A regional purchasing body equips schools, canteens and hospital corridors by open tender. Its caretakers no longer have the hours to clean hard floors every day. It needs a self-driving indoor robot that sweeps, scrubs and picks up the water, vacuums, and dust-mops. One type must serve every building, among people, furniture, ramps and stairheads.

Caretakers without special training fill and empty it. They change wear parts and the battery themselves, with no more than a hex key. A robot without power must hold on a ramp, yet one person must be able to push it away. An emergency stop on top must halt wheels, brushes and fan. Floors are wet with detergent and food waste; air is 5 to 40 °C.

The robot recharges at the buyer's existing stations: two contacts 280 mm apart, 285 mm above the floor, with an infrared beacon between them, giving 29.2 V and up to 8 A.

The maker is a machine builder with machining, sheet metal, welding, plastics, printing, painting and assembly. Its suppliers cast, forge, mould, extrude, wind springs, cut rubber and foam, and build electronics.

| Need | Target or limit |
|---|---|
| Volume | 300 a year |
| Length × width × height | at most 660 × 600 × 800 mm |
| Mass, empty, with battery | at most 50 kg |
| Water and dirt carried | 14 kg |
| Clean water; recovered water | at least 5 L each |
| Speed | 1 m/s |
| Scrubbing width; dust-mopping width | at least 350; 450 mm |
| Running time | 8 h dry mopping; 2 h scrubbing |
| Ramp, fully loaded | 8% |
| Door sills | 5 mm |
| Stairheads | must stop before the edge |
| Push on the front | 150 N |
| Hand leaning on the middle of the top | 200 N |
| Push on the edge of the display in use | 100 N |

The designer's answer:

**What the ramp and the shift ask for**

My tally comes to about 53 kg empty, over the limit. With its 14 kg load that is 67 kg, and I size the drive for 70. On 8% the slope pulls 70 × 9.81 × 0.08 = 55 N. Rolling adds about 7 N, and a squeegee pressed down with 42 N drags about 21 N. That is 83 N, or 83 × 0.0825 / 2 = 3.4 N m at each of two 165 mm wheels.

Dry mopping at 125 W for 8 h needs 1,000 Wh. Lead-acid at about 35 Wh/kg would weigh 29 kg, more than half the allowed mass. I take a 25.6 V, 40 Ah iron phosphate battery: 1,024 Wh in 9 kg.

**A roller, because discs do not lift grit**

A 350 mm scrubbing disc takes 350 mm of the length, and two smaller ones side by side about half that. Either way discs fling grit sideways instead of lifting it, so the robot would need a separate sweeper ahead of them.

A 100 mm roller, 400 mm long, both sweeps and scrubs. It throws grit up a 60° ramp into a pull-out tray, and two side brushes feed it from the corners. Behind it come the wheels, a curved squeegee about 440 mm wide, and a 500 mm mop.

**Three tools, three lifts**

One common lift would be lighter, but it would put the wet roller on the floor whenever the mop works. Roller deck, squeegee and mop therefore each hang on two 12 mm rods and a self-locking 200 N actuator. Each rises 30 mm. At work the actuator's pin sits in the middle of a 30 mm slot, so the tool floats 15 mm either way. The deck, the heaviest tool, weighs about 5 kg, or 50 N; lifting the squeegee against its springs takes about 60 N.

The roller presses with up to 60 N. At a friction of 0.4 it needs 60 × 0.4 × 0.05 = 1.2 N m. A 120 W motor with a 12:48 tooth belt gives 1.45 N m at 750 rpm. Each side brush has a 0.6 N m gearmotor; 10 N of bristle load at 70 mm radius asks about 0.3 N m.

**Standing on three points**

With rigid drive wheels between front and rear casters, the drive wheels would hang free at the foot of a ramp. Here the body stands on the front caster and both drive wheels. Two rear casters hang 3 mm off the floor against tipping.

Each wheel sits on a trailing arm of 5 mm steel. A rubber ring on a limit pin carries the body's load to the arm, and a spring pushes the wheel about 15 mm down into a dip. The bought hub motors give 4 N m rated and 12 N m peak, at 116 rpm: 116 / 60 × π × 0.165 = 1.0 m/s. Each has a spring-applied 6 N m brake. Holding on the ramp takes 55 × 0.0825 / 2 = 2.3 N m at each. Both must hold, since the robot would swing round a single braked wheel. A lever at the rear opens both by cable, so a dead robot can be pushed.

**One fan for wet and dry**

Two fans would allow wet and dry pickup together, at another 0.9 kg and 200 W. I use one 14 L/s, 8 kPa fan with a changeover valve. It draws either through the waste tank and squeegee or through the dust box and roller hood. The price is that the robot cannot vacuum dust while it recovers water.

Rubber edges close the hood to 1 mm off the floor. Along about 0.95 m of edge, 14 L/s gives at most 15 m/s. In the waste tank the inlet blows down into a basket, and a floating ball shuts the outlet before water reaches the fan. The exhaust leaves through a muffler behind the right panel's vents.

**Weight low, water above a wall**

The battery lies between the wheels in a keel of 3 mm aluminium, whose bottom plate hangs 73 mm above the floor. The keel hangs from a 6 mm aluminium pan, which also carries the lifts. Four folded posts hold the tank shelf and the top frame. Keel, nose and posts weigh 1.9 kg; in galvanised steel of the same gauge they would weigh 5.6. The keel's weakest spots are two 33 mm wide ears, which hold the wheel arms' axle 29 mm below their roots. A shove of 150 N from the side, all on one ear, gives 6 × 150 × 29 / (33 × 3²) = 88 MPa, and the alloy yields at about 160. The shelf's front bulkhead keeps tank water from the electronics, which stand in the front bay under a roof without holes.

**Touching people and furniture**

The bumper floats on four rollers. Two springs return it, a 2 mm push trips a sensor, and rubber buffers meet it after 2.5 mm of its 8 mm stroke. Range sensors behind the front slits look down ahead of the robot, and six cliff sensors watch the floor.

One contact of the stop button feeds the motor contactor and relay, and the other lies in their return. Either one cuts the motors of wheels, tools, pump and fan and closes the brakes, while computer and lidar stay on.

**A display that folds away**

The screen hangs under the middle lid, which opens forward to face a user behind the robot. 100 N at the lid's edge, 248 mm from its pivot, puts 100 × 248 / 114 / 2 = 109 N on each of two stainless stays. The lid and the plate bonded under it are both 6 mm ABS, so they expand alike. As a beam across the 378 mm opening, with a hand's 200 N in the middle, the 177 mm wide pair sees 18.9 N m, or 4.4 MPa, and bends by 200 × 378³ / (48 × 2,200 × 25,500) = 4 mm. The screen therefore hangs on 5 mm spacers, since 3 mm would let the plate touch it, and stays 4 mm above the clean tank's spill cup.

Shut, the lid lies on two 2 mm rubber pads on the rim's ledge, and a magnetic catch holds it. A push latch would need that gap for its stroke, and a leaning hand would open it. A notch in the lid's rear edge, hollowed underneath to leave 8 mm over the frame, takes a fingertip.

**Making 300 a year**

Injection tools for the large covers would serve too few pieces. They are thermoformed from ABS with a 3 mm wall, which asks for draft and round edges. Tanks and dust box are rotationally moulded HDPE with 4 mm walls, drafted both ways from half height. The pan is laser-cut plate, and the other frame pieces are laser-cut and folded. Top panels are routed from sheet. Only the suction duct and the muffler, thin hollow shapes with hose stubs, are injection moulded. Belt guard, bumper beam, basket, float cage and tray handle are printed in PA12.

Motors, actuators, casters, pump, valve, sensors, computer and wheel drive are bought.

**Leads and hoses**

Battery current runs through a 50 A fuse and the main switch to the contactor. Signal leads run down the dry front bay and pass the pan in grommets. Leads to lifted tools have slack. Suction hoses of 31 mm outside diameter reach the deck and squeegee through 44 mm holes with grommets.

**Building and servicing**

The pan comes first, then keel, nose, suspension and lifts, then the three tools and the skirt. Posts, fan, electronics, shelf and tanks follow. The top is built as a unit and screwed to the posts, and the front shell and side panels close last.

The roller comes out once the tray is pulled and two knobs are undone, and the side brushes pull off. The battery leaves through the open screen lid once dust box, clean tank, cover, plug and strap are out. The clean tank's level switch and overflow hose are pulled off first. Strap and squeegee blades need one 2.5 mm key.

**Check against the brief**

- Volume: processes suit 300 a year; not costed.
- Size: met, 595 × 540 × 715 mm.
- Mass: missed, about 53 kg estimated against 50, even with keel, nose and posts of aluminium. The other 3 kg has to come out of the pan and other metal parts, and the frame's stiffness be worked out anew.
- Load of 14 kg: met in the drive sizing; the shelf is to be tested.
- Water: met, about 6.3 L clean and 5.8 L recovered. The waste tank is slightly the smaller, so its full switch may end a run. At the pump's full 200 mL/min the clean water lasts about half an hour.
- Speed: 1.0 m/s at the motors' rated speed, with nothing to spare; to be timed fully loaded.
- Widths: met, 400 and 500 mm.
- Running time: dry mopping to be tested, since 1,024 / 125 = 8.2 h leaves only 2% for an ageing battery. At 80% it gives 6.6 h, so the draw must fall to 102 W or the battery grow. Scrubbing takes about 434 W before losses (fan 200, roller 120, side brushes 30, 12 V units 39, wheels 28, the rest 17): 2.4 h from a new battery, 1.9 h at 80%, so this draw must fall to 409 W or, again, the battery grow. Even at the pump's lowest rate 2 h use 6.0 L, more than the waste tank holds, so the buyer must be asked whether refills may interrupt them.
- Ramp: met by the motors, 3.4 of 4 N m, and held by both brakes. Grip is to be tested at the ramp's foot, where the rear casters touch down and only the springs press the drive wheels; if these slip, the springs must be stiffer. Pushing a dead robot by hand: to be tested.
- Sills: to be tested. A 50 mm caster on a 5 mm step needs 0.75 of its load; if it carried half the weight, that is 258 N, against 291 N of peak thrust. The tyres would then need a grip of 258 / 343 = 0.75, which a wet floor won't give. The caster's real load must be worked out, and a larger caster fitted if it comes near that.
- Stairheads: to be tested on dark and glossy floors.
- Front push: 75 N on each buffer if it comes in the middle, more on one if it doesn't; to be tested. The bumper is a last resort: stopping 70 kg from 0.25 m/s in the last 5.5 mm means about 400 N, so the other sensors must slow the robot first. Wherever they can't see clear floor, the control keeps it to 0.1 m/s: 70 × 0.1² / 2 / 0.0055 = 64 N on average, and about twice that at the end. Whether this is harmless has to be measured at the bumper, and busy corridors will take longer.
- Leaning hand: to be tested. The pads carry the lid and the stress is low, but its middle bends by an estimated 4 mm toward a screen 5 mm below it, which leaves only 1 mm. The bent lid also presses on the magnetic catch, which stands 0.5 mm below its strike and hangs from one M3 screw; that must hold too.
- Display edge: 109 N a stay; to be tested.
- Charging stations: contact positions met, and 29.2 V suits the battery's eight cells; docking to be tested.
- Emergency stop: the circuit cuts the motors of wheels, brushes and fan, and on the level the brakes stop 70 kg from 1 m/s in 70 / 2 / 145 = 0.24 m; to be tested on each robot, with the run-down of brushes and fan. A contactor welded shut would keep the wheel drive live, so a second one in series has to be added.
- Air of 5 to 40 °C: to be tested, since the electronics have no cooling fan.
- Detergent and food waste: not shown. Hood, cheeks and mop plate are bare aluminium, which alkaline cleaners attack; they need a coating, then a soak test.
- Service with a hex key: met for battery, roller, brushes, blades and mop, though a battery change means lifting out two containers first. Missed for the hood's rubber lip and side seals and the tray's rubber flap, which are glued and must be screwed on instead.
- Filling and emptying: no tool needed, by a cap under the screen lid and a drain cock at the rear; to be tried with caretakers.

**What comes next**

These hold up the release, as do the changes named above:

1. Measure the contact force at 0.1 m/s, and lower the limit if need be.
2. Load the lid with 200 N.
3. Take the other 3 kg out of the metal parts, which the model that follows doesn't have yet, and add up the mass again.

design.py (build123d, millimetres) builds the pieces and their assembly, and ends with product, the parts list, where each made piece names the folder of its shop programs. Its other words: bodies: what moves as one, the first standing still; joins: how the copies of a body hold; joints: a tree, each at 0 in the pose drawn; stops: copies that meet at the end of a range; couples: gears, screws, belts and cables; rolls: how it runs on the floor; springs: their two ends; cables: drawn only; order: each copy with the way it comes from, and how far; show: about six seconds of the product at work; along: threaded on before the wire is fixed; bends: pressed aside as the other moves; carries: the load of its use; yearly: how many are made in a year; spec: the ratings, loads, sizes and flows of such a product; drives: what moves each axis; tools: tool points with their payload. Part 1 of 5:

FILE: design.py
"""Four-mode floor cleaning robot. It drives toward -y; its left is +x."""

import math
from functools import cache
from itertools import accumulate

from build123d import *


UP, DOWN, LEFT, RIGHT, FRONT, REAR = (0, 0, 1), (0, 0, -1), (1, 0, 0), (-1, 0, 0), (0, -1, 0), (0, 1, 0)
CENTRE = [(0, 0)]
SIDES = (1, -1)


def sin(angle):
    return math.sin(math.radians(angle))


def cos(angle):
    return math.cos(math.radians(angle))


def tan(angle):
    return math.tan(math.radians(angle))


def polar(r, angle):
    return r * cos(angle), r * sin(angle)


def four(x, y):
    return [(sx * x, sy * y) for sx in SIDES for sy in SIDES]


# ---------------------------------------------------------------- sizes of the outside
# A plan is (half width, reach to the front, reach to the rear, corner radius, radius of the sides); its ends are arcs of END_R.
END_R = 1700
SKIN = 3  # wall of the formed covers
TOP_Z, TURRET_Z = 660, 715
WELL = (211, 239, 239, 83, 3000)  # opening for the black panels
LAND, LEDGE, WELL_DEPTH = 13, 22, 8
WELL_EDGE_R, BASE_EDGE_R = 6, 6  # the tools' edges need a radius of one wall
RIM, RIM_Z, SHOULDER_Z, RIM_EDGE_R, LIP_DRAFT = (249, 292, 292, 120, 3000), 597, 610, 5, 1.5
SHOULDER_RISE = 12  # toward the rear
BROW = [(0, 290), (22, 290), (42, 290), (56, 287), (75, 274), (94, 261), (112, 252)]  # edge of the flat top, from the middle outward
CAMERA_SLOT, CAMERA_Z, CAMERA_LIP_Y = (74, 30, 13), 636, -289  # the bevel of its lip begins there
STRIP_Z, STRIP_END_Y = (567, 591), 252
STRIP_JOINTS, STRIP_JOINT = [s * x for s in SIDES for x in (138, 167)], (1.5, 0.8)  # width and depth
SHELL_TOP, SHELL_FOOT, SHELL_Z = (250, 292, 292, 122, 3000), (260, 284, 287, 122, 3000), (204, 556)
SHELL_SEAM_Y, SHELL_GAP = 115, 1
SLIT, SLIT_X, SENSOR_Z, DIMPLE, SLIT_BEVEL = (54, 16), 142, 436, 18, 2
HOOD_ROOT, HOOD_NOSE = (280, 88, 352, 30), (292, 54, 266, 10)  # reach, half width, top, corner radius
HOOD_SLIT, HOOD_SLIT_Z, HOOD_BLEND, HOOD_EDGE_R = (82, 8), 234, 50, 15
BASE_FOOT, BASE_KNEE, BASE_TOP = (270, 303, 292, 118, 2000), (267, 300, 289, 115, 2000), (254, 283, 280, 116, 2000)
BASE_Z, SKIRT_FOOT_Z = (20, 137, 203), 54
BUMPER_END_Y, SKIRT_START_Y, BUMPER_DROP = -130, -106, 1  # room for the bumper's stroke
BASE_OPENING = (238, 267, 264, 100, 2000)  # inner edge of their flange
DECK_ARCH, TAIL_ARCH, ARCH_R = (16, 172), (165, 105), 12  # openings in the skirt for roller, tray, belt, squeegee and mop: reach and top
POD_TOP, POD_FOOT, POD_CHEEK = (292, 64), (297, 56), 40  # reach and half width of the bumper's pod; angle of its cheeks
LOW_WINDOW, LOW_WINDOW_Z = (70, 36, 4), 173
SEAM_Y, SEAM_X, SEAM, PANEL_GAP, PANEL_EDGE_R = 111, 50, 2.5, 1.5, 2
PANEL_T, LID_T, HATCH_REBATE = 8, 6, 1.5  # the rebate gives the latch its stroke
TURRET, TURRET_D, TURRET_RING = (109, 171), 62, ((77, 4), (69, 7))
STOP_Y, STOP_CAP = -184, (31, 23)
BRUSH, BRUSH_D = (170, -200), 172

# ---------------------------------------------------------------- sizes of the inside
CLEAR = {3: 3.4, 4: 4.5, 5: 5.5, 6: 6.6}  # clearance holes
TAP_DRILL = {3: 2.5, 4: 3.3, 5: 4.2, 6: 5}
CLINCH = {4: (5.4, 7.9, 2), 5: (6.4, 8.7, 2), 6: (8.7, 11, 4)}  # self-clinching nuts: hole, body, height
THIN, THICK, PAN_T = 2, 3, 6  # the two gauges of sheet, and the pan's plate
PAN_Z, FLOOR_Z, KEEL_Z = 203, 70, 73  # undersides of pan, nose and keel
PAN_TOP, FLOOR_TOP, KEEL_TOP = PAN_Z + PAN_T, FLOOR_Z + THICK, KEEL_Z + THICK
KEEL_X, KEEL_Y, KEEL_FLANGE, KEEL_EAR = 124, (58, 188), 172, 15
KEEL_WINDOWS = ((76, 168), (97, 178)), ((-88, 88), (74, 120))  # in its walls, and in its floor
NOSE_X, NOSE_Y, NOSE_WALL_Y, NOSE_LIP = 204, (-244, -146), (-212, -152), (128, 110, 92)  # lips: reach, top in front, top behind
NOSE_SCREWS = [(s * 188, y) for s in SIDES for y in (-200, -164)]
SKIRT_SCREWS = [(s * x, y) for s in SIDES for x, y in ((243, -90), (243, 45), (236, 184))]
BUSHING_D, BUSHING_BORE = 20, 15
WHEEL_LEAD, NOSE_LEAD, SIDE_LEAD, CLIFF_LEAD = (146, 34), (110, -195), (214, -146), (0, 156)
ROLLER_LEAD, WATER_LEAD, OVERFLOW_LEAD = (110, -132), (204, -116), (152, 200)
PAN_BUSHINGS = [(s * x, y) for x, y in (WHEEL_LEAD, NOSE_LEAD, SIDE_LEAD) for s in SIDES] + [CLIFF_LEAD, ROLLER_LEAD, WATER_LEAD, OVERFLOW_LEAD]

# The body stands on the front caster and, through the upper stop rings, on both drive wheels. These trail, so thrust adds to their load,
# and follow a dip 15 deep. The rear casters hang from the keel just clear of the floor, against tipping.
WHEEL_D, WHEEL_W, WHEEL_X, WHEEL_Y = 165, 48, 210, 104
HUB_SHAFT, HUB_FLATS = 16, 14
# A lever in the skirt's rear pulls both brakes open by Bowden cables, so a robot without power is pushed away.
BRAKE_ANCHOR, BRAKE_LEVER, LEVER_BAR, LEVER_TURN, LEVER_DEPTH = (5, 40, 24), (40, 170), (44, 8, 5), 90, 30  # anchor: from the arm, above the axle, length
ARM_X, ARM_WEB_Y, ARM_WEB_Z, ARM_EYE = (126, 176), (64, 158), 60, 14
ARM_T, ARM_RELIEF, ARM_HOLE = 5, 6, (13.5, 1)  # plate, bend relief; the hole round the limit pin, and how far behind the pin it lies
PIVOT, AXLE_D, PIVOT_BUSH = (34, 55), 16, (18, 24, 1.8, 6, 16.15)  # bush: seat, flange, its thickness, length, bore
BUSH_GRIP = 0.09
SPRING_AT, ARM_SPRING = (sum(ARM_X) / 2, 140), (2.2, 26, 20, 220)  # wire, outside, active coils, free length; a wheel in a dip keeps 115 N
DROOP_Z, STOP_RING, LIMIT_PIN = 30.5, (20, 4), (20, 8)  # the pin's shoulder backs the whole ring
KEEL_SCREW_Y = (72, 172)
CASTERS, CASTER_D, CASTER_TRAIL, CASTER_HOLES = [(0, -195), (80, 158), (-80, 158)], 50, 18, 18
CASTER_Z = [0, KEEL_Z - FLOOR_Z, KEEL_Z - FLOOR_Z]

ROLLER, ROLLER_D, ROLLER_W = (-74, 50), 100, 400
HOOD_X, HOOD_Y, HOOD_Z, CHEEK_X = 202.8, (-130, 12), (25, 107), (203, 213)  # the side brushes sweep under its front edge
HOOD_EAVE, HOOD_SLOPE, RUNNER_Z, RUNNER_W = 62, 35, 12, 34
CHEEK_FOOT_Z, CHEEK_TOE, CHEEK_SCREW_Z, MOTOR_BOSS = 8, 30, (31, 48), 26
IDLER_TOP, IDLER_PLAY, IDLER_TAB, IDLER_KNOBS = 136, 0.4, (-122, -58), [(y, 122) for y in (-114, -66)]
TRAY_T, TRAY_X, TRAY_TOP, RAMP, RAMP_GAP = 1, 202, 42, 60, 1.5  # the tray holds 0.4 L
TRAY_MAGNETS, TRAY_CATCH, TRAY_SCREWS = [(x, 28) for x in range(-180, 181, 120)], (-2, 52), [(y, 26) for y in (-13, 0)]
TRAY_PLAY, TRAY_RING = 1, (36, 6, 24)  # in the idler cheek's notch; the pull ring's outside, thickness and hole
SEAL_GAP, FLAP_T, SIDE_SEAL_TOP, LIP_TIP_Y, LIP_WALL, LIP_GRIP = 1, 2, 30, -111, 1.5, 8
NOZZLE_AT, NOZZLE_SLOT, NOZZLE_X = 64, (114, 4), (-120, 0, 120)  # down the hood's slope, where the roller throws the dust
DUCT_Y, DUCT_ROOF, DUCT_WALL, DUCT_LAND = (-52, 5), [(183, 76), (100, 85), (22, 100), (18, 118)], 2, 5  # roof: half width and height; it passes under the motor
DUCT_PORT, DUCT_TOP, DUCT_DRAFT = (0, -36), 140, 1
BEARING, BEARING_GRIP = (12, 28, 8), 0.01  # 6001 on a k5 shaft, in an N7 seat
DOG_HEX, STUB_HEX, DOG_DEPTH, DOG_NOSE, DOG_COLLAR = 17, 13, 22, 8, 34  # two sizes of hexagon, so the roller fits one way only
BELT_PITCH, TEETH, BELT_CENTRES, BELT_W, BELT_SLOPE = 5, (12, 48), 90.5, 9, 50  # HTD 340-5M-09
MOTOR_HOLES, MOTOR_PILOT, MOTOR_SLIDE = [polar(19, 90 * k) for k in range(4)], 22, 4
PULLEY_X, PULLEY_W, PULLEY_HUB = 215, 12, 8
GUARD_R, GUARD_DEPTH, GUARD_WALL, GUARD_EAR = (44, 27), 26, 2, (46, 30)
DRIP_AT, DRIP_D, DRIP_HOLE, DRIP_HOLES = (-118, 96), 8, 0.8, range(-180, 181, 45)
HOSE_STUB, HOSE_HOLE = (28, 1.5, 33), 44
LIFT_X, LIFT_PIN_Z, LIFT_PIN_D, FORK_W, LUG_W = 45, 157, 6, 14, 20
LIFT_RAISE, LIFT_SINK, LIFT_FLOAT = 30, 15, 30  # at work the pin sinks to the middle of its slot, and the tool floats 15 each way
ROD_D, ROD_TOP, DECK_ROD_X, TAIL_ROD, MOP_ROD = 12, 232, 85, (85, 226), (130, 246)
LINEAR_BUSH, LINEAR_HOLES, ACTUATOR_HOLES = (21, 57), 16, 25
DECK_YOKE_Z, TAIL_YOKE_Z = HOOD_Z[1], 36

# Springs and weight press the squeegee down with 42 N, until its blades lie over by GAUGE_GAP and its gauge wheels run.
SQUEEGEE_Y, SQUEEGEE_R, SQUEEGEE_W, SQUEEGEE_ANGLE, SQUEEGEE_X, SQUEEGEE_Z, SQUEEGEE_PORT = 234, 1400, 28, 9, 222, 14, 22
HOSE_LEADS = [DUCT_PORT, (0, SQUEEGEE_Y - 6)]
BLADE_T, BLADE_H, CLAMP_T, CLAMP_Z = 2, 34, 1.5, 16
BLADE_SCREWS, BLADE_SCREW_Z, BLADE_TAP = [s * a for s in SIDES for a in (1.6, 4.8, 8)], 25, 10
BLADE_NOTCHES, BLADE_NOTCH = [2 * k for k in range(-4, 5)], (6, 9)
GAUGE_D, GAUGE_GAP, GAUGE_TAP = 36, 3, 12
TAIL_BAR_Y, TAIL_BAR_X, TAIL_BAR_Z, TAIL_TAB_W, TAIL_SPRING = 206, 97, (42.5, 68, 77), 24, (1.2, 18, 15, 133)  # bar: foot, top, top of its tabs
ROCK_Z, ROCK_FLANGE, ROCK_BUSH = 56, (60, 72), (12, 18, 6.5, 3.3, 8.15)  # the squeegee rocks on one pin, to follow the floor
SQUEEGEE_KNOBS, MOP_KNOBS = [(s * 126, 228) for s in SIDES], [(s * 163, 263) for s in SIDES]
MOP_R, MOP_W, MOP_T, MOP_CORNER, MOP_LEG_X, MOP_YOKE_Y = (1424, 1454), 500, 10, 10, 145, (252, 274)

BRUSH_MOTOR, BRUSH_HOLES, BRUSH_SHAFT = (42, 74), [polar(16, a) for a in (90, 210, 330)], (8, 25)
COUPLING_Z, COUPLING_D, COUPLING_HEX = (29, 41, 64), 20, 12
BRUSH_HUB_Z = 24  # above the bumper's foot: what passes under the bumper meets only bristles
SHOULDER_PIN, SHOULDER_HOLE = (8, 10, 11), 6.2  # ISO 7379: shoulder, its length, length of the M6 thread
# The bumper floats on four rollers, so a push anywhere on it, a flank too, moves a magnet off its sensor.
# It leads the fixed covers by 9.4, more than its stroke.
BUMPER_GUIDE, BUMPER_CARRIER, BUMPER_TRAVEL, BUMPER_BUSH = (125, -226), (120, -172), 8, (12, 32, 3.5, 6.3, 8.2)
PLATE_T, PLATE_GAP, PLATE_END_Y, PLATE_WING_Y, PLATE_NOTCH, PLATE_LANE = 6, 0.3, -156, -165, (76, -244), (24, -232)
BEAM_Y, BEAM_X, BEAM_TOP, BUMPER_SWITCH_X, MAGNET_SEAT = -278, 112, 110, 95, (6.1, 3)
BUFFER_AT, BUFFER, BUFFER_GAP, BUMPER_SPRING, SPRING_SEAT = (90, 92), (20, 25), 2.5, (1.6, 26, 6, 50), 3
CLIFF_FRONT, CLIFF_REAR, CLIFF_SIDE = ([(s * x, y) for s in SIDES] for x, y in ((60, -222), (24, 170), (246, -143)))
BRACKET_X, BRACKET_SCREW_X, BRACKET_W, BRACKET_Z = 196, (170, 181), 16, 30  # the side cliff sensors hang low, outside the bristles

POST_X, POST_Y, POST_TOP, POST_FLANGE_Y = 205, 92, 552, (62, 137)
POST_SCREWS = [(sx * x, sy * 83) for x in (219, 231) for sx in SIDES for sy in SIDES]
SHELL_SCREW_Y, SHELL_SCREW_H = (105, 128), (36, 316)
TIE_Y, TIE_Z = 74, (414, 538)  # screws of the shelf and of the top frame
VENT_H, VENT_COLUMNS, VENT_ROWS = 5, ((-72, 30), (0, 60), (72, 30)), range(34, 115, 16)  # a column's middle and width
SHELF_Z, SHELF_Y, BULKHEAD, MAT_T, CRADLE_T = 398, (-112, 258), (170, 130), 3, 20
TANK_Z, TANK_WALL, TANK_R, TANK_DRAFT = SHELF_Z + THIN + MAT_T, 4, (24, 10), 1.5
CLEAN_TANK, WASTE_TANK, DUST_BOX = ((-38, 178), (-104, 62), 612), ((-186, 186), (100, 250), 606), ((-178, -48), (-96, 54), 550)
WASTE_MOUTH, DUST_MOUTH, MOUTH_R, MOUTH_LEAD = ((-152, 10), (126, 202)), ((-163, -63), (-80, 38)), 16, 1
FILLER, FILLER_D, TANK_OUTLET, TANK_DRAIN, LEVEL_SWITCHES = (60, -20), 60, (150, -60), (-88, 160), [(120, -78), (54, 160)]
LEVEL_STEMS = (195, 85)
SPILL_CUP, OVERFLOW, OVERFLOW_D = (110, 4.2, 18), (172, 81), 8
HANDLE_X, HANDLE_Z, HANDLE_W = (-106, -96), (505, 604, 620), 9  # foot, underside of the grip, top
WASTE_PORTS, DUST_PORTS = [(-10, 182), (-135, 184)], [(-82, -60), (-135, 10)]  # inlet, outlet
DRAIN_SPOUT, SPOUT_D, FITTING_D, GROMMET_GRIP = (TANK_DRAIN[0], 322), 44, 16, 0.5
RISER, RISER_FOOT, RISER_TOPS = (28, 2), 378, (564, 470)
# Both risers of the waste tank end in a return bend: the inlet's blows down into an open basket, the outlet's draws up past a floating ball.
BEND_D, BEND_H, BEND_WALL, BEND_SOCKET, BEND_GROOVE = 38, 20, 2, 12, (32, 3.2)  # groove for an O-ring 28 x 2.5
BASKET_BEND, FLOAT_BEND = (200, 44), (-50, 40)  # bearing and reach
BASKET, BASKET_WALL, BASKET_SLOT, BASKET_PITCH = ((-84, -28), (129, 199), 450), 2, 2, 4.5  # it holds 0.38 L
FLOAT_D, FLOAT_TRAVEL, FLOAT_SEAT, FLOAT_CAGE, FLOAT_PIN = 38, 34, 27, (45, 40, 26), (5, 45)  # cage: outside, inside, width of its windows
FLOAT_DUCT = (10, 18, 6)  # rise of its floor over the riser, height, and the chamfer that lets it out through the tank's mouth
SOCKET_Z, SOCKET_HOLES, SOCKET_D = (352, 374, 390), 23, (28, 36, 58)
FAN_FEET = [(WASTE_PORTS[1][0] + x, WASTE_PORTS[1][1] + y) for x, y in (polar(36, a) for a in (60, 180, 300))]
# The fan's damp air leaves through the muffler, which is bonded all round the right panel's middle vents.
EXHAUST_AT, MUFFLER, MUFFLER_WALL, MUFFLER_FLANGE, MUFFLER_DRAFT, MUFFLER_INLET_Y = (-188, 262), (71, 91, 88), 2.5, 7, 3, 56
# The battery is lifted clear of the pan by its handle, drawn forward, and leaves upward through the shelf and the open screen lid.
BATTERY, BATTERY_LIFT, BATTERY_SHIFT = ((-115, 115), (19, 134), (KEEL_TOP, KEEL_TOP + 175)), 136, (12, -39)
BATTERY_SOCKET, BATTERY_PLUG = (80, 76), (26, 14, 36, 24)  # plug: nose, its depth, body, its height
COVER, COVER_KNOBS = ((-126, 150), (-30, 99)), [(-117, 76), (141, 76)]
STRAP_X, STRAP_Y, STRAP_SCREWS, BATTERY_PAD, PAD_SQUEEZE = (-60, 40), (-4, 49), [(-45, 5), (25, 5)], (90, 22, 4), 1.2
PUMP, CONTACTOR, FUSE, MINUS_STUD = (170, -55), (195, 150), (215, 10), (180, 30)  # the fuse lies just behind the left side panel
CHARGE_GUARD, SPEAKER, CONVERTER = (86, 156), (-170, -70), (0, -205)
EAR = 30  # screws of the units on the pan, from their middle
MAIN_SWITCH, CHARGE_CONTACT, DOCK_SENSOR = (100, 330), (140, 285), (0, 285)

BOX_X, BOX_Y, BOX_TOP, BOX_SIDE_Y = 180, (-246, -152), 473, -200
COVER_FOOT, COVER_LIP, COVER_SCREWS = 255, 459, [(s * 90, 466) for s in SIDES]
BOX_FOOT, BOX_SCREWS = (150, -270), [(s * x, -260) for s in SIDES for x in (60, 105)]
PANEL_BUSHING, RANGE_Z, RANGE_TILT = (0, 395), 443, 25  # the range sensors look down through their slits, and see a drop 0.5 m ahead of the caster
BOARD, BOARD_R, BOARD_X, BOARD_Z, BOARD_HOLES, STANDOFF = (150, 90, 1.6), 3, 93, 405, four(70, 40), 10
UNIT_Z, UNIT_HOLES = 300, four(60, 35)  # wheel drive and computer
POWER_PLUGS = {"battery": (-55, -33), "fan": (-5, -33), "roller": (20, -33), "control": (50, -33), "coil": (-45, 36), "converter": (-57, 22), "stop": (25, 36)}
CONTROL_PLUGS = {"supply": (57, -27), "left brush": (-54, -37), "right brush": (-34, -37), "deck lift": (-14, -37), "tail lift": (2, -37), "mop lift": (18, -37), "pump": (29, -37), "valve": (39, -37),
                 "light": (56, 37), "can": (-56, 37), "speeds": (-38, 37), "cliff": (-16, 37), "bumper": (4, 37), "level": (21, 37), "ultrasonic": (39, 37), "side cliff": (-68, 14),
                 "left range": (-6, -4), "right range": (12, -4), "release": (29, -4)}

FRAME_Z = TOP_Z - WELL_DEPTH - SKIN - THIN
LID_WELL, HATCH_WELL = ((-187, 187), (-112, 72)), ((-160, 18), (113, 208))
PIVOT_Z, HINGE_BACK, HINGE_OPEN, HINGE_HOLES, HINGE_PAD = 647.5, 27, 95, (15, 4), (42, 53)
HINGE_ARM = -105  # bearing of the gooseneck's arm when shut
# The screen lid opens to the front and the hatch to the rear, so neither stands in the other's way.
LID_HINGES, HATCH_HINGES = [(s * 162, -SEAM_Y - HINGE_BACK) for s in SIDES], [(x, WELL[2] + HINGE_BACK) for x in (-50, 30)]
HINGE_WAY = (14, (29, 61), 3.5)  # opening for a gooseneck of the hatch: width, reach from the pivot, corner radius
FRAME_TONGUE = [(145, 222), (66, 278, 8)]  # under the rear brow, it carries the hatch's hinges
LATCHES, FRAME_RIB = [(60, 92), (33, 125)], (160, 24)  # of screen lid and hatch; rib: reach, depth at its end
LID_PAD, LID_PADS, CATCH_STRIKE = (12, 160, 3), [(s * 196, 0) for s in SIDES], (10, 2)  # pad: width, length, corner radius
FINGER_NOTCH = (44, 18, 32, 3)  # width and reach; reach and height of the hollow under its edge
SCREEN, SCREEN_Y, SCREEN_EARS = (305, 176, 9), -19, four(158, 45)  # 13.3 inches: 294 x 166 active
LID_PLATE, SCREEN_STANDOFF = ((-166, 166), (-107, 70)), 5  # a leaning hand bends the plate by 4
STAY_X, STAY_ROOT, STAY_REACH = (167, 184.5, 199), (-60, 20), (103, 125)  # edge of its foot, its web, end of its tab; reach of the tab from the pivot
STAY_SCREWS = [(s * 174, y) for s in SIDES for y in (-52, -20, 12)]
FRONT_PANEL_SCREWS = [(s * x, y) for s in SIDES for x, y in ((195, -130), (90, -224))]
TURRET_PANEL_SCREWS = [(195, 130), (173, 201), (72, 225)]
CAMERA_Y, CAMERA_HOLES, LIDAR_HOLES = -252, [(s * 22.5, 632) for s in SIDES], [(s * 18, 0) for s in SIDES]
TURRET_SEAT, STOP_HOLE, STOP_TRAVEL = 68, 22.3, 4  # stop switch: IEC 60947-5-1 panel hole
STOP_SEAT = (38, 3)  # counterbore for the switch's nut: IEC 60947-5-1 panels are 1 to 6 thick
LED_PITCH, LED_Z, ANTENNA = 20, 579, (-110, 500)
LAMPS = [(k * LED_PITCH, LED_Z) for k in range(-9, 10)]


# ---------------------------------------------------------------- shared features
def across_x(x):
    """The plane at x, with y and z as its axes."""
    return Plane.YZ.offset(x)


def across_y(y):
    """The plane at y, with x and z as its axes; it looks to the front."""
    return Plane.XZ.offset(-y)


def level(z):
    return Plane.XY.offset(z)


def block(x, y, z, mode=Mode.ADD):
    """A box between three pairs of coordinates."""
    with Locations((min(x), min(y), min(z))):
        Box(abs(x[1] - x[0]), abs(y[1] - y[0]), abs(z[1] - z[0]), align=Align.MIN, mode=mode)


def rounds(plane, points, d, depth, mode=Mode.ADD):
    """Cylinders that rise from a plane by depth."""
    add([Solid.make_cylinder(d / 2, abs(depth), Plane(plane.from_local_coords((*p, min(depth, 0))), plane.x_dir, plane.z_dir)) for p in points], mode=mode)


def holes(plane, points, d, depth):
    rounds(plane, points, d, depth, Mode.SUBTRACT)


def pad(at, w, h, r=0):
    """A rectangle about a point, with round corners; a slot or circle where the radius is half its height."""
    with BuildSketch() as sketch:
        with Locations(at):
            if w == h <= 2 * r:
                Circle(w / 2)
            elif r >= min(w, h) / 2:
                SlotOverall(max(w, h), min(w, h), rotation=90 * (h > w))
            elif r:
                RectangleRounded(w, h, r)
            else:
                Rectangle(w, h)
    return sketch.face()


def span(x, y, r=0):
    return pad((sum(x) / 2, sum(y) / 2), abs(x[1] - x[0]), abs(y[1] - y[0]), r)


def shape(*corners):
    """A polygon; a corner with a third number is rounded to that radius."""
    with BuildSketch() as sketch:
        Polygon(*[c[:2] for c in corners], align=None)
        for c in corners:
            if len(c) > 2:
                fillet(sketch.vertices().sort_by_distance((*c[:2], 0))[0], c[2])
    return sketch.face()


def raise_(plane, faces, depth, mode=Mode.ADD):
    """Extrudes faces that are drawn in a plane."""
    add([Solid.extrude(plane * f, plane.z_dir * depth) for f in (faces if isinstance(faces, list) else [faces])], mode=mode)


def cut(plane, faces, depth):
    raise_(plane, faces, depth, Mode.SUBTRACT)


def turned(*corners, mode=Mode.ADD):
    """Revolves a half section (radius, z[, corner radius]) about Z."""
    revolve(Plane.XZ * shape(*corners), Axis.Z, mode=mode)


def inset(size, by):
    return tuple(v - by for v in size)


def corner_of(size, reach):
    """Centre of a plan's corner, and the bearings at which it meets the side and the end."""
    half, _, _, r, side_r = size
    end, side = Vector(0, reach - END_R), Vector(half - side_r, 0)
    way, apart = (side - end).normalized(), (side - end).length
    along = ((END_R - r) ** 2 - (side_r - r) ** 2 + apart**2) / (2 * apart)
    centre = end + way * along + Vector(way.Y, -way.X) * math.sqrt((END_R - r) ** 2 - along**2)
    return centre, (centre - side).normalized(), (centre - end).normalized()


def plan(size, z=0, by=0):
    """The rounded outline at height z, drawn in by so much."""
    half, front, rear, r, _ = size
    points = []
    for sx, sy, reach in ((1, 1, rear), (-1, 1, rear), (-1, -1, front), (1, -1, front)):
        centre, side, end = corner_of(size, reach)
        arc = [centre + way * (r - by) for way in (side, (side + end).normalized(), end)][:: sx * sy]
        following = (0, reach - by) if sx * sy > 0 else (half - by, 0)
        points += [Vector(sx * x, sy * y, z) for x, y, *_ in (*arc, following)]
    return Face(Wire([Edge.make_three_point_arc(*(points + points)[k : k + 3]) for k in range(0, 16, 2)]))


def front_edge(size, x, by=0):
    """The y of a plan's front at x."""
    return (plan(size, 0, by) & span((x - 0.01, x + 0.01), (-310, 0))).bounding_box().min.Y


def tapered(*faces):
    return Solid.make_loft([f.outer_wire() for f in faces], ruled=True)


def between(low, high, share):
    return tuple(a + (b - a) * share for a, b in zip(low, high))


def facing(point, normal):
    return Plane(Vector(point), z_dir=Vector(normal))


def pair(at, dx=0, dy=0):
    return [(at[0] + s * dx, at[1] + s * dy) for s in SIDES]


def about(at, points):
    return [(at[0] + x, at[1] + y) for x, y in points]


def mirrored(half):
    """The corners of a whole outline, from those of its left half."""
    return [*half, *[(-p[0], *p[1:]) for p in half[::-1]]]


def grown(limits, by):
    return limits[0] - by, limits[1] + by


def tube(outer, inner, z0, z1):
    rounds(level(z0), CENTRE, outer, z1 - z0)
    holes(level(z0), CENTRE, inner, z1 - z0)


def hexagon(flats):
    return shape(*(polar(flats / 2 / cos(30), 60 * k) for k in range(6)))


def blind(plane, points, d, depth):
    """Tapped holes that run in against the plane's normal, with the rest of the drilled hole and its point."""
    r, drilled = TAP_DRILL[d] / 2, depth + d / 2
    with BuildPart() as hole:
        turned((0, 0.1), (d / 2, 0.1), (d / 2, -depth), (r, -depth), (r, -drilled), (0, -drilled - r / tan(59)))
    add([plane.location * Pos(*p) * hole.part.solid() for p in points], mode=Mode.SUBTRACT)


def bend(start, end, one, other, t):
    """A sheet metal bend with an inside radius of t. Its outer faces would meet from start to end, and its legs run along one and other."""
    start, one, other = Vector(start), Vector(one).normalized(), Vector(other).normalized()
    half, middle = one.get_angle(other) / 2, (one + other).normalized()
    centre = start + middle * (2 * t / sin(half))
    outer = [start + one * (2 * t / tan(half)), centre - middle * (2 * t), start + other * (2 * t / tan(half))]
    inner = [(p + centre) / 2 for p in outer]
    edges = [Edge.make_three_point_arc(*outer), Edge.make_line(outer[2], inner[2]), Edge.make_three_point_arc(*inner[::-1]), Edge.make_line(inner[0], outer[0])]
    add(Solid.extrude(Face(Wire(edges)), Vector(end) - start))


def arc_band(centre, radii, half_angle):
    """A piece of a ring that lies about the +y side of its centre."""
    near, far = ([Vector(centre) + Vector(*polar(r, 90 + s * half_angle)) for s in (-1, 0, 1)] for r in radii)
    return Face(Wire([Edge.make_three_point_arc(*near), Edge.make_line(near[2], far[2]), Edge.make_three_point_arc(*far[::-1]), Edge.make_line(far[0], near[0])]))


def round_two(low, low_r, high, high_r):
    """The outline round two circles, one above the other."""
    lean = math.degrees(math.asin((low_r - high_r) / (high[1] - low[1])))
    under = [Vector(low) + Vector(*polar(low_r, a)) for a in (180 - lean, 270, lean)]
    over = [Vector(high) + Vector(*polar(high_r, a)) for a in (lean, 90, 180 - lean)]
    return Face(Wire([Edge.make_three_point_arc(*under), Edge.make_line(under[2], over[0]), Edge.make_three_point_arc(*over), Edge.make_line(over[2], under[0])]))


def bores(part):
    """The round holes of a piece, as (diameter, one end, the other end)."""
    found = {}
    for face in part.faces().filter_by(GeomType.CYLINDER):
        surface = face.geom_adaptor()
        cylinder = (surface.BasisSurface() if hasattr(surface, "BasisSurface") else surface).Cylinder()
        origin, way, point = Vector(cylinder.Location()), Vector(cylinder.Axis().Direction()), face.position_at(0.5, 0.5)
        if face.normal_at(point).dot(point - origin - way * (point - origin).dot(way)) < 0:
            along = [(Vector(v) - origin).dot(way) for v in face.vertices()]
            ends = sorted(tuple(round(c, 3) + 0 for c in origin + way * k) for k in (min(along), max(along)))
            key = (round(2 * cylinder.Radius(), 3), *ends)
            found[key] = found.get(key, 0) + face.area / (2 * math.pi * cylinder.Radius() * (max(along) - min(along)))
    return [key for key, share in found.items() if share > 0.55]


# ---------------------------------------------------------------- covers
def rim_stations():
    """Pairs of points round the rim: on the edge of its flat top, and on its shoulder."""
    def quarter(size, by, ends):
        centre, side, end = corner_of(size, size[1])
        low, high, r = math.degrees(math.asin(side.Y)), math.degrees(math.acos(end.X)), size[3] - by
        sides = [Vector(size[0] - size[4], 0) + Vector(*polar(size[4] - by, low * k / 5)) for k in range(5)]
        corner = [centre + Vector(*polar(r, low + (high - low) * k / 8)) for k in range(9)]
        return sides + corner + ends(corner[-1].X)

    by = (SHOULDER_Z - RIM_Z) * tan(LIP_DRAFT)
    top = quarter(WELL, -LAND, lambda _: [Vector(p) for p in BROW[::-1]])
    low = quarter(RIM, by, lambda last: [Vector(x := p[0] * last / top[13].X, RIM[1] - END_R + math.sqrt((END_R - by) ** 2 - x * x)) for p in BROW[::-1]])
    ring = lambda q, z: [Vector(sx * p.X, sy * p.Y, z) for sx, sy in ((1, 1), (-1, 1), (-1, -1), (1, -1)) for p in q[:: sx * sy][:-1]]
    return ring(top, TOP_Z), ring(low, SHOULDER_Z)


@cache
def rim_body(wall=0, foot=RIM_Z):
    """The rim as a solid: lip, slanted band, round edge, land and well. With a wall, the room under it."""
    top, low = rim_stations()
    steps = [0, *accumulate((b - a).length for a, b in zip(low, low[1:] + low[:1]))]
    tangents = lambda points: [(points[(k + 1) % len(points)] - p).normalized() + (p - points[k - 1]).normalized() for k, p in enumerate(points)]
    up, rows, shares = Vector(0, 0, 1), [], (0, 0.25, 0.5, 0.75, 1)
    for a, b, along_a, along_b in zip(top, low, tangents(top), tangents(low)):
        out = along_b.cross(up).normalized()
        b += (up - out * tan(LIP_DRAFT)) * (SHOULDER_RISE * max(0, b.Y / RIM[2]) ** 2)
        normal = (b - a).cross(along_a).normalized()
        centre, slope = a - (normal + up) * (RIM_EDGE_R / (1 + normal.Z)), normal.get_angle(up)
        lip = Vector(b.X, b.Y, foot) + out * ((b.Z - foot) * tan(LIP_DRAFT) - wall)
        edge = [centre + (normal * sin(slope * (1 - k)) + up * sin(slope * k)) * ((RIM_EDGE_R - wall) / sin(slope)) for k in shares]
        rows.append([lip, b - out * wall - up * (wall * tan(normal.get_angle(out) / 2)), *edge])
    loops = [Wire([Edge.make_spline(list(points), periodic=True, parameters=steps)]) for points in zip(*rows)]
    r = WELL_EDGE_R - wall
    well = [plan(WELL, TOP_Z - WELL_EDGE_R + r * cos(88 * k), r * sin(88 * k) - WELL_EDGE_R).outer_wire() for k in shares]
    floor = plan(WELL, TOP_Z - WELL_DEPTH - wall, 0.2 - wall)
    lofts = [Shell.make_loft(loops[:3], True), Shell.make_loft(loops[2:]), Shell.make_loft(well), Shell.make_loft([well[-1], floor.outer_wire()], True)]
    return Solid(Shell([Face(loops[0]), Face(loops[-1], [well[0]]), floor, *(f for loft in lofts for f in loft.faces())])).fix()


def hinge_ways():
    width, (near, far), r = HINGE_WAY
    return [span(grown((x, x), width / 2), (y - far, y - near), r) for x, y in HATCH_HINGES]


def rim_opening():
    """The opening inside the ledge, with a notch for each gooseneck of the hatch."""
    return (plan(WELL, by=LEDGE) + hinge_ways()).face()


@cache
def make_rim():
    with BuildPart() as rim:
        add(rim_body())
        add(rim_body(SKIN, RIM_Z - 2), mode=Mode.SUBTRACT)
        cut(level(TOP_Z), rim_opening(), -20)
        holes(level(TOP_Z - WELL_DEPTH), FRONT_PANEL_SCREWS + TURRET_PANEL_SCREWS, CLEAR[3], -SKIN)
        cut(across_y(-RIM[1] + 15), pad((0, CAMERA_Z), *CAMERA_SLOT), 20)
        width, height, r = CAMERA_SLOT
        add(tapered(*(across_y(CAMERA_LIP_Y - by) * pad((0, CAMERA_Z), width + 2 * by, height + 2 * by, r + by) for by in (-0.5, 3))), mode=Mode.SUBTRACT)
    return rim.part


def band_body(by, low, high):
    """The cone of the rim's lip, carried on down."""
    return tapered(*(plan(RIM, z, by + (z - RIM_Z) * tan(LIP_DRAFT)) for z in (low, high)))


@cache
def make_light_band():
    low, high = SHELL_Z[1] + 0.5, SHOULDER_Z - 3
    with BuildPart() as band:
        add(band_body(SKIN + 0.05, low, high))
        add(band_body(2 * SKIN, low - 1, high + 1), mode=Mode.SUBTRACT)
        holes(across_y(-240), LAMPS, 6, 60)
    return band.part


def strip_joints():
    """The fine joints that cross the light strip: x, and y of their floor."""
    return [(x, front_edge(RIM, x, (LED_Z - RIM_Z) * tan(LIP_DRAFT) + STRIP_JOINT[1])) for x in STRIP_JOINTS]


@cache
def make_light_strip():
    with BuildPart() as strip:
        add(band_body(0, *STRIP_Z))
        add(band_body(SKIN, STRIP_Z[0] - 1, STRIP_Z[1] + 1), mode=Mode.SUBTRACT)
        block((-300, 300), (-STRIP_END_Y, -310), (RIM_Z, SHELL_Z[1]), Mode.INTERSECT)
        for x, y in strip_joints():
            block(grown((x, x), STRIP_JOINT[0] / 2), (y, y - 3), grown(STRIP_Z, 1), Mode.SUBTRACT)
    return strip.part


def shell_size(z):
    return between(SHELL_FOOT, SHELL_TOP, (z - SHELL_Z[0]) / (SHELL_Z[1] - SHELL_Z[0]))


SHELL_LEAN = math.degrees(math.atan((SHELL_FOOT[0] - SHELL_TOP[0]) / (SHELL_Z[1] - SHELL_Z[0])))
SIDE_PLACE = Location((SHELL_FOOT[0], 0, SHELL_Z[0]), (0, -SHELL_LEAN, 0))


def on_side(y, h, sx=1, sy=1):
    """A point on the body's side, h above its foot, and the normal at the seam there."""
    r = SHELL_FOOT[4]
    point = (SIDE_PLACE * Pos(math.sqrt(r * r - y * y) - r, y, h)).position
    normal = Vector(r, SHELL_SEAM_Y, 0).normalized().rotate(Axis.Y, -SHELL_LEAN)
    return [Vector(sx * v.X, sy * v.Y, v.Z) for v in (point, normal)]


def on_rear(x, z):
    """The plane that touches the rear shell."""
    root, lean = math.sqrt(END_R**2 - x * x), (SHELL_FOOT[2] - SHELL_TOP[2]) / (SHELL_Z[1] - SHELL_Z[0])
    return facing((x, shell_size(z)[2] - END_R + root, z), (x / root, 1, lean))


def on_skirt(x, z):
    """The plane that touches the skirt's sloping rear."""
    root, lean = math.sqrt(END_R**2 - x * x), (BASE_KNEE[2] - BASE_TOP[2]) / (BASE_Z[2] - BASE_Z[1])
    return Plane((x, BASE_KNEE[2] - lean * (z - BASE_Z[1]) - END_R + root, z), (-1, x / root, 0), (x / root, 1, lean))


def shell_holes(end):
    for s in SIDES:
        for h in SHELL_SCREW_H:
            holes(facing(*on_side(SHELL_SCREW_Y[1], h, s, end)).offset(1), CENTRE, CLEAR[4], -6)


@cache
def shell_body(end, wall=0, past=0):
    """The front (-1) or rear (1) of the blue body as a solid; with a wall, the room inside it."""
    heights = SHELL_Z[0] - past, SHELL_Z[1] + past
    with BuildPart() as body:
        add(tapered(*(plan(shell_size(z), z, wall) for z in heights)))
        if end < 0:
            with BuildPart(mode=Mode.PRIVATE) as hood:
                add(tapered(*(across_y(wall - y) * span((-x, x), (100, z), r) for y, x, z, r in (HOOD_ROOT, HOOD_NOSE))))
                block((-300, 300), (0, -310), heights, Mode.INTERSECT)
                fillet(hood.faces().sort_by(Axis.Y)[0].edges().sort_by(Axis.Z)[1:], HOOD_EDGE_R - wall)
            add(hood.part)
            fillet([e for e in body.edges(Select.NEW) if e.center().Z > heights[0] + 1], HOOD_BLEND + wall)
        block((-300, 300), (end * (SHELL_SEAM_Y + SHELL_GAP / 2 - past), end * 310), heights, Mode.INTERSECT)
    return body.part.solid()


def front_openings():
    slits = [pad((s * SLIT_X, SENSOR_Z), *SLIT, SLIT[1] / 2) for s in SIDES]
    return slits + [pad((0, HOOD_SLIT_Z), *HOOD_SLIT, 3.5), pad((0, SENSOR_Z), DIMPLE, DIMPLE, DIMPLE / 2)]


def lip_centres():
    """For each slit and for the dimple: its radius, and points of its centre line at the depth where the bevel begins."""
    ends = [[s * SLIT_X + way * (SLIT[0] - SLIT[1]) / 2 for way in (1, 0, -1)] for s in SIDES] + [[0]]
    return [(d / 2, [Vector(x, front_edge(shell_size(SENSOR_Z), x) + SLIT_BEVEL, SENSOR_Z) for x in xs]) for d, xs in zip((SLIT[1], SLIT[1], DIMPLE), ends)]


@cache
def make_front_shell():
    with BuildPart() as shell:
        add(shell_body(-1))
        add(shell_body(-1, SKIN, 1), mode=Mode.SUBTRACT)
        cut(across_y(-265), front_openings(), 40)
        for r, centres in lip_centres():
            vee = [(1, 1 - r), (1, r - 1), (-5, r + 5), (-5, -r - 5)]
            if len(centres) > 1:
                add(tapered(*(across_x(at.X) * shape(*about((at.Y, at.Z), vee)) for at in centres)), mode=Mode.SUBTRACT)
            for at in centres[::2]:
                add(Solid.make_cone(r - 1, r + 5, 6, facing(at, FRONT).offset(-1)), mode=Mode.SUBTRACT)
        shell_holes(-1)
    return shell.part


@cache
def make_rear_shell():
    with BuildPart() as shell:
        add(shell_body(1))
        add(shell_body(1, SKIN, 1), mode=Mode.SUBTRACT)
        shell_holes(1)
        for at in (MAIN_SWITCH, DOCK_SENSOR):
            holes(on_rear(*at).offset(2), CENTRE, STOP_HOLE, -8)
        holes(across_y(300), [DRAIN_SPOUT], SPOUT_D, 30)
        for s in SIDES:
            holes(on_rear(s * CHARGE_CONTACT[0], CHARGE_CONTACT[1]).offset(2), CENTRE, CLEAR[6], -8)
    return shell.part


SIDE_ANGLE = math.degrees((SHELL_SEAM_Y - SHELL_GAP / 2) / SHELL_FOOT[4])


def vents():
    return [pad((y, h), width, VENT_H, VENT_H / 2) for y, width in VENT_COLUMNS for h in VENT_ROWS]


@cache
def make_side_panel():
    r = SHELL_FOOT[4]
    with BuildPart() as panel:
        raise_(level(0), Rot(Z=-90) * arc_band((0, -r), (r - SKIN, r), SIDE_ANGLE), SHELL_Z[1] - SHELL_Z[0])
        for y, h in [(s * SHELL_SCREW_Y[0], h) for s in SIDES for h in SHELL_SCREW_H]:
            holes(facing((math.sqrt(r * r - y * y) - r, y, h), (r, y, 0)).offset(1), CENTRE, CLEAR[4], -6)
        cut(across_x(1), vents(), -8)
    return panel.part


@cache
def base_body(wall=0, past=0):
    """Bumper and skirt as one solid; with a wall, the room inside them."""
    foot, knee, top = BASE_Z
    crown = between(BASE_KNEE, BASE_TOP, 1 - wall / (top - knee))
    with BuildPart() as body:
        add(tapered(plan(between(BASE_FOOT, BASE_KNEE, -past / (knee - foot)), foot - past, wall), plan(BASE_KNEE, knee, wall), plan(crown, top - wall, wall)))
        fillet(body.faces().sort_by(Axis.Z)[-1].edges(), BASE_EDGE_R - wall)
        faces = []
        for z in (knee + 3, top - wall):
            y, x = between(POD_FOOT, POD_TOP, (z - knee - 3) / (top - knee - 3))
            y, x = y - wall, x - wall * tan(POD_CHEEK / 2)
            faces.append(level(z) * shape((-x, -y), (x, -y), (x + 20 / tan(POD_CHEEK), 20 - y), (-x - 20 / tan(POD_CHEEK), 20 - y)))
        with BuildPart(mode=Mode.PRIVATE) as pod:
            add(tapered(*faces))
            fillet(pod.faces().sort_by(Axis.Z)[-1].edges().sort_by(Axis.Y)[:3], BASE_EDGE_R - wall)
        add(pod.part)
    return body.part.solid()


@cache
def make_bumper():
    with BuildPart() as bumper:
        add(base_body())
        add(base_body(SKIN, 1), mode=Mode.SUBTRACT)
        cut(level(BASE_Z[2]), plan(BASE_OPENING), -5)
        cut(across_y(-280), pad((0, LOW_WINDOW_Z), *LOW_WINDOW), 25)
        block((-300, 300), (BUMPER_END_Y, -320), (0, 300), Mode.INTERSECT)
    return bumper.part


def deck_arch():
    return span((SKIRT_START_Y - ARCH_R - 8, DECK_ARCH[0]), (SKIRT_FOOT_Z - ARCH_R - 4, DECK_ARCH[1]), ARCH_R)


def tail_arch():
    return span((-TAIL_ARCH[0], TAIL_ARCH[0]), (SKIRT_FOOT_Z - ARCH_R - 4, TAIL_ARCH[1]), ARCH_R)


@cache
def make_skirt():
    with BuildPart() as skirt:
        add(base_body())
        add(base_body(SKIN, 1), mode=Mode.SUBTRACT)
        cut(level(BASE_Z[2]), plan(BASE_OPENING), -5)
        holes(level(BASE_Z[2]), SKIRT_SCREWS, CLEAR[4], -SKIN - 0.5)
        cut(across_x(-300), deck_arch(), 600)
        cut(across_y(310), tail_arch(), 60)
        holes(on_skirt(*BRAKE_LEVER).offset(2), CENTRE, STOP_HOLE, -8)
        block((-300, 300), (SKIRT_START_Y, 320), (SKIRT_FOOT_Z, 300), Mode.INTERSECT)
    return skirt.part


def top_panel(x, y, thickness):
    """The part of the black top between two pairs of seams."""
    r = PANEL_EDGE_R
    outline = lambda by: (plan(WELL, by=PANEL_GAP + by) & span(grown(x, -SEAM / 2 - by), grown(y, -SEAM / 2 - by))).face()
    with BuildPart() as panel:
        raise_(level(TOP_Z - r), outline(0), r - thickness)
        loft([level(TOP_Z - r + r * sin(a)) * outline(r - r * cos(a)) for a in range(0, 91, 18)])
    return panel.part


def insert_holes(z, points):
    holes(level(z), points, 4, 4.5)  # for heat-set inserts M3


def hinge_pads(hinges, way):
    return [(x, y + way * dy) for x, y in hinges for dy in HINGE_PAD]


LID_SCREWS, HATCH_SCREWS, SCREEN_SCREWS = hinge_pads(LID_HINGES, 1), hinge_pads(HATCH_HINGES, -1), about((0, SCREEN_Y), SCREEN_EARS)
PANEL_Z, LID_Z, LID_PLATE_Z = TOP_Z - PANEL_T, TOP_Z - LID_T, TOP_Z - 2 * LID_T


def stop_seat():
    return pad((0, STOP_Y), STOP_SEAT[0], STOP_SEAT[0], STOP_SEAT[0] / 2)


@cache
def make_front_panel():
    with BuildPart() as panel:
        add(top_panel((-300, 300), (-300, -SEAM_Y), PANEL_T))
        holes(level(TOP_Z), [(0, STOP_Y)], STOP_HOLE, -PANEL_T)
        cut(level(PANEL_Z), stop_seat(), STOP_SEAT[1])
        insert_holes(PANEL_Z, FRONT_PANEL_SCREWS)
    return panel.part


@cache
def make_screen_lid():
    with BuildPart() as lid:
        add(top_panel((-300, 300), (-SEAM_Y, SEAM_Y), LID_T))
        insert_holes(LID_Z, LID_SCREWS + STAY_SCREWS)
        holes(level(LID_Z), LATCHES[:1], CATCH_STRIKE[0] + 0.1, CATCH_STRIKE[1])
        width, reach, hollow, rise = FINGER_NOTCH
        cut(level(LID_Z), pad((0, SEAM_Y), width, 2 * reach, 12), LID_T)
        cut(level(LID_Z), pad((0, SEAM_Y), width + 8, 2 * hollow, 12), rise)
        add(tapered(*(level(TOP_Z - 1 + by) * pad((0, SEAM_Y), width + 2 * by, 2 * (reach + by), 12 + by) for by in (0, 2))), mode=Mode.SUBTRACT)
    return lid.part


@cache
def make_lid_pad():
    """It lies on the rim's ledge and bears the closed screen lid."""
    with BuildPart() as strip:
        raise_(level(0), pad((0, 0), *LID_PAD), WELL_DEPTH - LID_T)
    return strip.part


@cache
def make_lid_plate():
    """Bonded under the screen lid and of the same sheet, so both grow alike, it bears a leaning hand; the screen hangs clear of it on standoffs."""
    with BuildPart() as plate:
        raise_(level(LID_Z), span(*LID_PLATE, 6), -LID_T)
        cut(level(LID_Z), [span((x - 9, x + 9), (y, y + HINGE_PAD[1] + 9), 4) for x, y in LID_HINGES], -LID_T)
        insert_holes(LID_PLATE_Z, SCREEN_SCREWS)
    return plate.part


@cache
def make_left_stay():
    """It swings up with the screen lid, until its tab meets the top frame from below."""
    t, (toe, x, tip), (front, rear), (near, far), top = THIN, STAY_X, STAY_ROOT, STAY_REACH, LID_Z
    tab = Plane(Pos(0, LID_HINGES[0][1], PIVOT_Z) * Rot(X=-HINGE_OPEN) * Pos(Z=FRAME_Z - PIVOT_Z))  # the frame's underside, as the open lid sees it
    on_tab = lambda reach, rise: tuple(tab.from_local_coords((x - t, reach, rise)))
    web = shape((front, top - 2 * t), (*on_tab(near, 14)[1:], 12), on_tab(near, t)[1:], on_tab(far, t)[1:], (*on_tab(far, 24)[1:], 30), (rear, top - 2 * t))
    with BuildPart() as stay:
        raise_(across_x(x), web, -t)
        bend((x, front, top), (x, rear, top), RIGHT, DOWN, t)
        raise_(level(top), shape((x - 2 * t, front), (x - 2 * t, rear), (toe, rear, 4), (toe, front, 4)), -t)
        bend(on_tab(near, -t), on_tab(far, -t), LEFT, tab.z_dir, t)
        raise_(tab, shape((x + t, near), (tip, near, 4), (tip, far, 4), (x + t, far)), -t)
        holes(level(top), [at for at in STAY_SCREWS if at[0] > 0], CLEAR[3], -t)
    return stay.part


@cache
def make_right_stay():
    with BuildPart() as stay:
        add(make_left_stay())
        mirror(about=Plane.YZ, mode=Mode.REPLACE)
    return stay.part


def hatch_rebate():
    """It runs along the edge that lies over the rim's ledge, and ends short of the hinges."""
    rebate = ((plan(WELL, by=-8) - plan(WELL, by=LEDGE + 2)) & span((-300, HATCH_HINGES[0][0] - 20), (SEAM_Y - 8, 300))).face()
    return rebate.fillet_2d(8, rebate.vertices().group_by(Axis.X)[-1])

@cache
def make_hatch():
    with BuildPart() as hatch:
        add(top_panel((-300, SEAM_X), (SEAM_Y, 300), LID_T))
        cut(level(LID_Z), hatch_rebate(), HATCH_REBATE)
        insert_holes(LID_Z, HATCH_SCREWS)
    return hatch.part


@cache
def make_turret_panel():
    with BuildPart() as panel:
        add(top_panel((SEAM_X, 300), (SEAM_Y, 300), PANEL_T))
        holes(level(TOP_Z), [TURRET], TURRET_SEAT + 0.2, -PANEL_T)
        insert_holes(PANEL_Z, TURRET_PANEL_SCREWS)
    return panel.part


@cache
def make_turret_ring():
    (wide, low), (narrow, high) = TURRET_RING
    seat, bore = TURRET_SEAT / 2, TURRET_D / 2 + 0.05
    with BuildPart() as ring:
        turned((bore - 2, -6), (seat - 0.5, -6), (seat, -5.5), (seat, 0), (wide / 2, 0), (wide / 2, low, 2), (narrow / 2, low), (narrow / 2, high, 1), (bore + 0.5, high), (bore, high - 0.5), (bore, 0), (bore - 2, 0))
    return ring.part


@cache
def make_turret_cover():
    r, h = TURRET_D / 2, TURRET_Z - TOP_Z
    with BuildPart() as cover:
        turned((r - 2, 0), (r, 0), (r, h, 4), (0, h), (0, h - 3), (r - 2, h - 3, 1))
    return cover.part


@cache
def make_camera_window():
    with BuildPart() as window:
        raise_(level(0), pad((0, 0), CAMERA_SLOT[0] + 6, CAMERA_SLOT[1] + 5, 12), 1.5)
    return window.part


@cache
def make_low_window():
    with BuildPart() as window:
        raise_(level(0), pad((0, 0), *inset(LOW_WINDOW, 0.2)), 3)
    return window.part


# ---------------------------------------------------------------- frame
KEEL_SCREWS = [(s * SPRING_AT[0], y) for s in SIDES for y in KEEL_SCREW_Y]
BRACKET_SCREWS = [(s * x, CLIFF_SIDE[0][1]) for s in SIDES for x in BRACKET_SCREW_X]
LIMIT_PINS = pair((0, SPRING_AT[1]), SPRING_AT[0])
DECK_RODS, TAIL_RODS, MOP_RODS = (pair((0, y), x) for x, y in ((DECK_ROD_X, ROLLER[0]), TAIL_ROD, MOP_ROD))
LIFTS = [(LIFT_X, ROLLER[0]), (LIFT_X, TAIL_BAR_Y), (-LIFT_X, MOP_ROD[1])]
LINEAR_SCREWS = [p for at in DECK_RODS + TAIL_RODS for p in pair(at, dy=LINEAR_HOLES)] + [p for at in MOP_RODS for p in pair(at, LINEAR_HOLES)]
LIFT_SCREWS = [p for at in LIFTS for p in pair(at, dy=ACTUATOR_HOLES)]
UNIT_SCREWS = [p for at in (PUMP, SPEAKER, CONTACTOR, FUSE, MINUS_STUD) for p in pair(at, dy=EAR)] + [p for at in (CHARGE_GUARD, CONVERTER) for p in pair(at, EAR)]
BRUSHES = pair((0, BRUSH[1]), BRUSH[0])
BUMPER_GUIDES, BUMPER_CARRIERS, BUFFERS = (pair((0, v), x) for x, v in (BUMPER_GUIDE, BUMPER_CARRIER, BUFFER_AT))
BUMPER_PINS, BUMPER_SWITCHES = BUMPER_GUIDES + BUMPER_CARRIERS, pair((0, BUMPER_GUIDE[1]), BUMPER_SWITCH_X)
LOW_SENSOR_HOLES = pair((0, LOW_WINDOW_Z), 25)
SWITCH_HOLES = [p for at in BUMPER_SWITCHES for p in pair(at, 9)]


def cliff_holes(z, sensors, depth):
    holes(level(z), sensors, 8.3, depth)
    holes(level(z), about((0, 11), sensors), CLEAR[3], depth)


@cache
def make_pan():
    top = level(PAN_TOP)
    with BuildPart() as pan:
        raise_(top, plan(BASE_TOP, by=3), -PAN_T)
        cut(top, span(grown(BATTERY[0], 1.5), grown(BATTERY[1], 1.5), 5), -PAN_T)
        holes(top, KEEL_SCREWS + LIMIT_PINS + NOSE_SCREWS, CLEAR[6], -PAN_T)
        holes(top, SKIRT_SCREWS + POST_SCREWS + BOX_SCREWS + LINEAR_SCREWS + LIFT_SCREWS + UNIT_SCREWS + STRAP_SCREWS + BRACKET_SCREWS + FAN_FEET, 4, -PAN_T)
        holes(top, DECK_RODS + TAIL_RODS + MOP_RODS, LINEAR_BUSH[0] + 0.5, -PAN_T)
        holes(top, LIFTS, 22, -PAN_T)
        holes(top, HOSE_LEADS, HOSE_HOLE, -PAN_T)
        holes(top, PAN_BUSHINGS, BUSHING_D, -PAN_T)
    return pan.part


@cache
def make_cliff_bracket():
    """A Z that hangs from the pan between nose and deck, and reaches out under the bumper's wing; the same piece serves both sides."""
    t, web, eye, (near, far) = THICK, BRACKET_X, CLIFF_SIDE[0][0], grown((0, 0), BRACKET_W / 2)
    toe, tip = BRACKET_SCREW_X[0] - 6, eye + 9
    with BuildPart() as bracket:
        block((web, web + t), (near, far), (BRACKET_Z + 2 * t, PAN_Z - 2 * t))
        bend((web + t, near, PAN_Z), (web + t, far, PAN_Z), RIGHT, DOWN, t)
        raise_(level(PAN_Z), shape((toe, near, 4), (web - t, near), (web - t, far), (toe, far, 4)), -t)
        bend((web, near, BRACKET_Z), (web, far, BRACKET_Z), LEFT, UP, t)
        raise_(level(BRACKET_Z), shape((web + 2 * t, near), (tip, near, 4), (tip, far, 4), (web + 2 * t, far)), t)
        holes(level(PAN_Z), [(x, 0) for x in BRACKET_SCREW_X], CLEAR[4], -t)
        holes(level(BRACKET_Z), [(eye, 0)], 8.3, t)
        holes(level(BRACKET_Z), [(eye - 11, 0)], CLEAR[3], t)
    return bracket.part


def caster_holes(*casters):
    return [p for at in casters for p in about(at, four(CASTER_HOLES, CASTER_HOLES))]


@cache
def make_keel():
    """It carries the battery; ears of its walls reach down ahead of its floor for the arms' axle."""
    t, (start, end), (wall_window, floor_window) = THICK, KEEL_Y, KEEL_WINDOWS
    low, high, toe, heel, foot = KEEL_Z + 2 * t, PAN_Z - 2 * t, PIVOT[0] - KEEL_EAR, start - 2 * t, PIVOT[1] - KEEL_EAR
    wall = shape((start, low), (end, low), (end, high), (heel, high), (toe, high - 60, 20), (toe, foot, KEEL_EAR), (heel, foot, KEEL_EAR), (heel, low + 5, 2.5), (start, low + 5, 2.5))
    with BuildPart() as keel:
        block(grown((-KEEL_X, KEEL_X), -2 * t), KEEL_Y, (KEEL_Z, KEEL_TOP))
        for s in SIDES:
            bend((s * KEEL_X, start, KEEL_Z), (s * KEEL_X, end, KEEL_Z), (-s, 0, 0), UP, t)
            raise_(across_x(s * KEEL_X), wall, -s * t)
            bend((s * (KEEL_X - t), heel, PAN_Z), (s * (KEEL_X - t), end, PAN_Z), (s, 0, 0), DOWN, t)
            raise_(level(PAN_Z), shape((s * (KEEL_X + t), heel), (s * KEEL_FLANGE, heel, 6), (s * KEEL_FLANGE, end, 6), (s * (KEEL_X + t), end)), -t)
        cut(across_x(-KEEL_X), span(*wall_window, 20), 2 * KEEL_X)
        cut(level(KEEL_Z), span(*floor_window, 15), t)
        holes(level(PAN_Z), KEEL_SCREWS, CLINCH[6][0], -t)
        holes(level(PAN_Z), LIMIT_PINS, CLEAR[6], -t)
        holes(across_x(-KEEL_X), [PIVOT], AXLE_D + 0.3, 2 * KEEL_X)
        holes(level(KEEL_Z), caster_holes(*CASTERS[1:]), CLINCH[5][0], t)
        cliff_holes(KEEL_Z, CLIFF_REAR, t)
    return keel.part
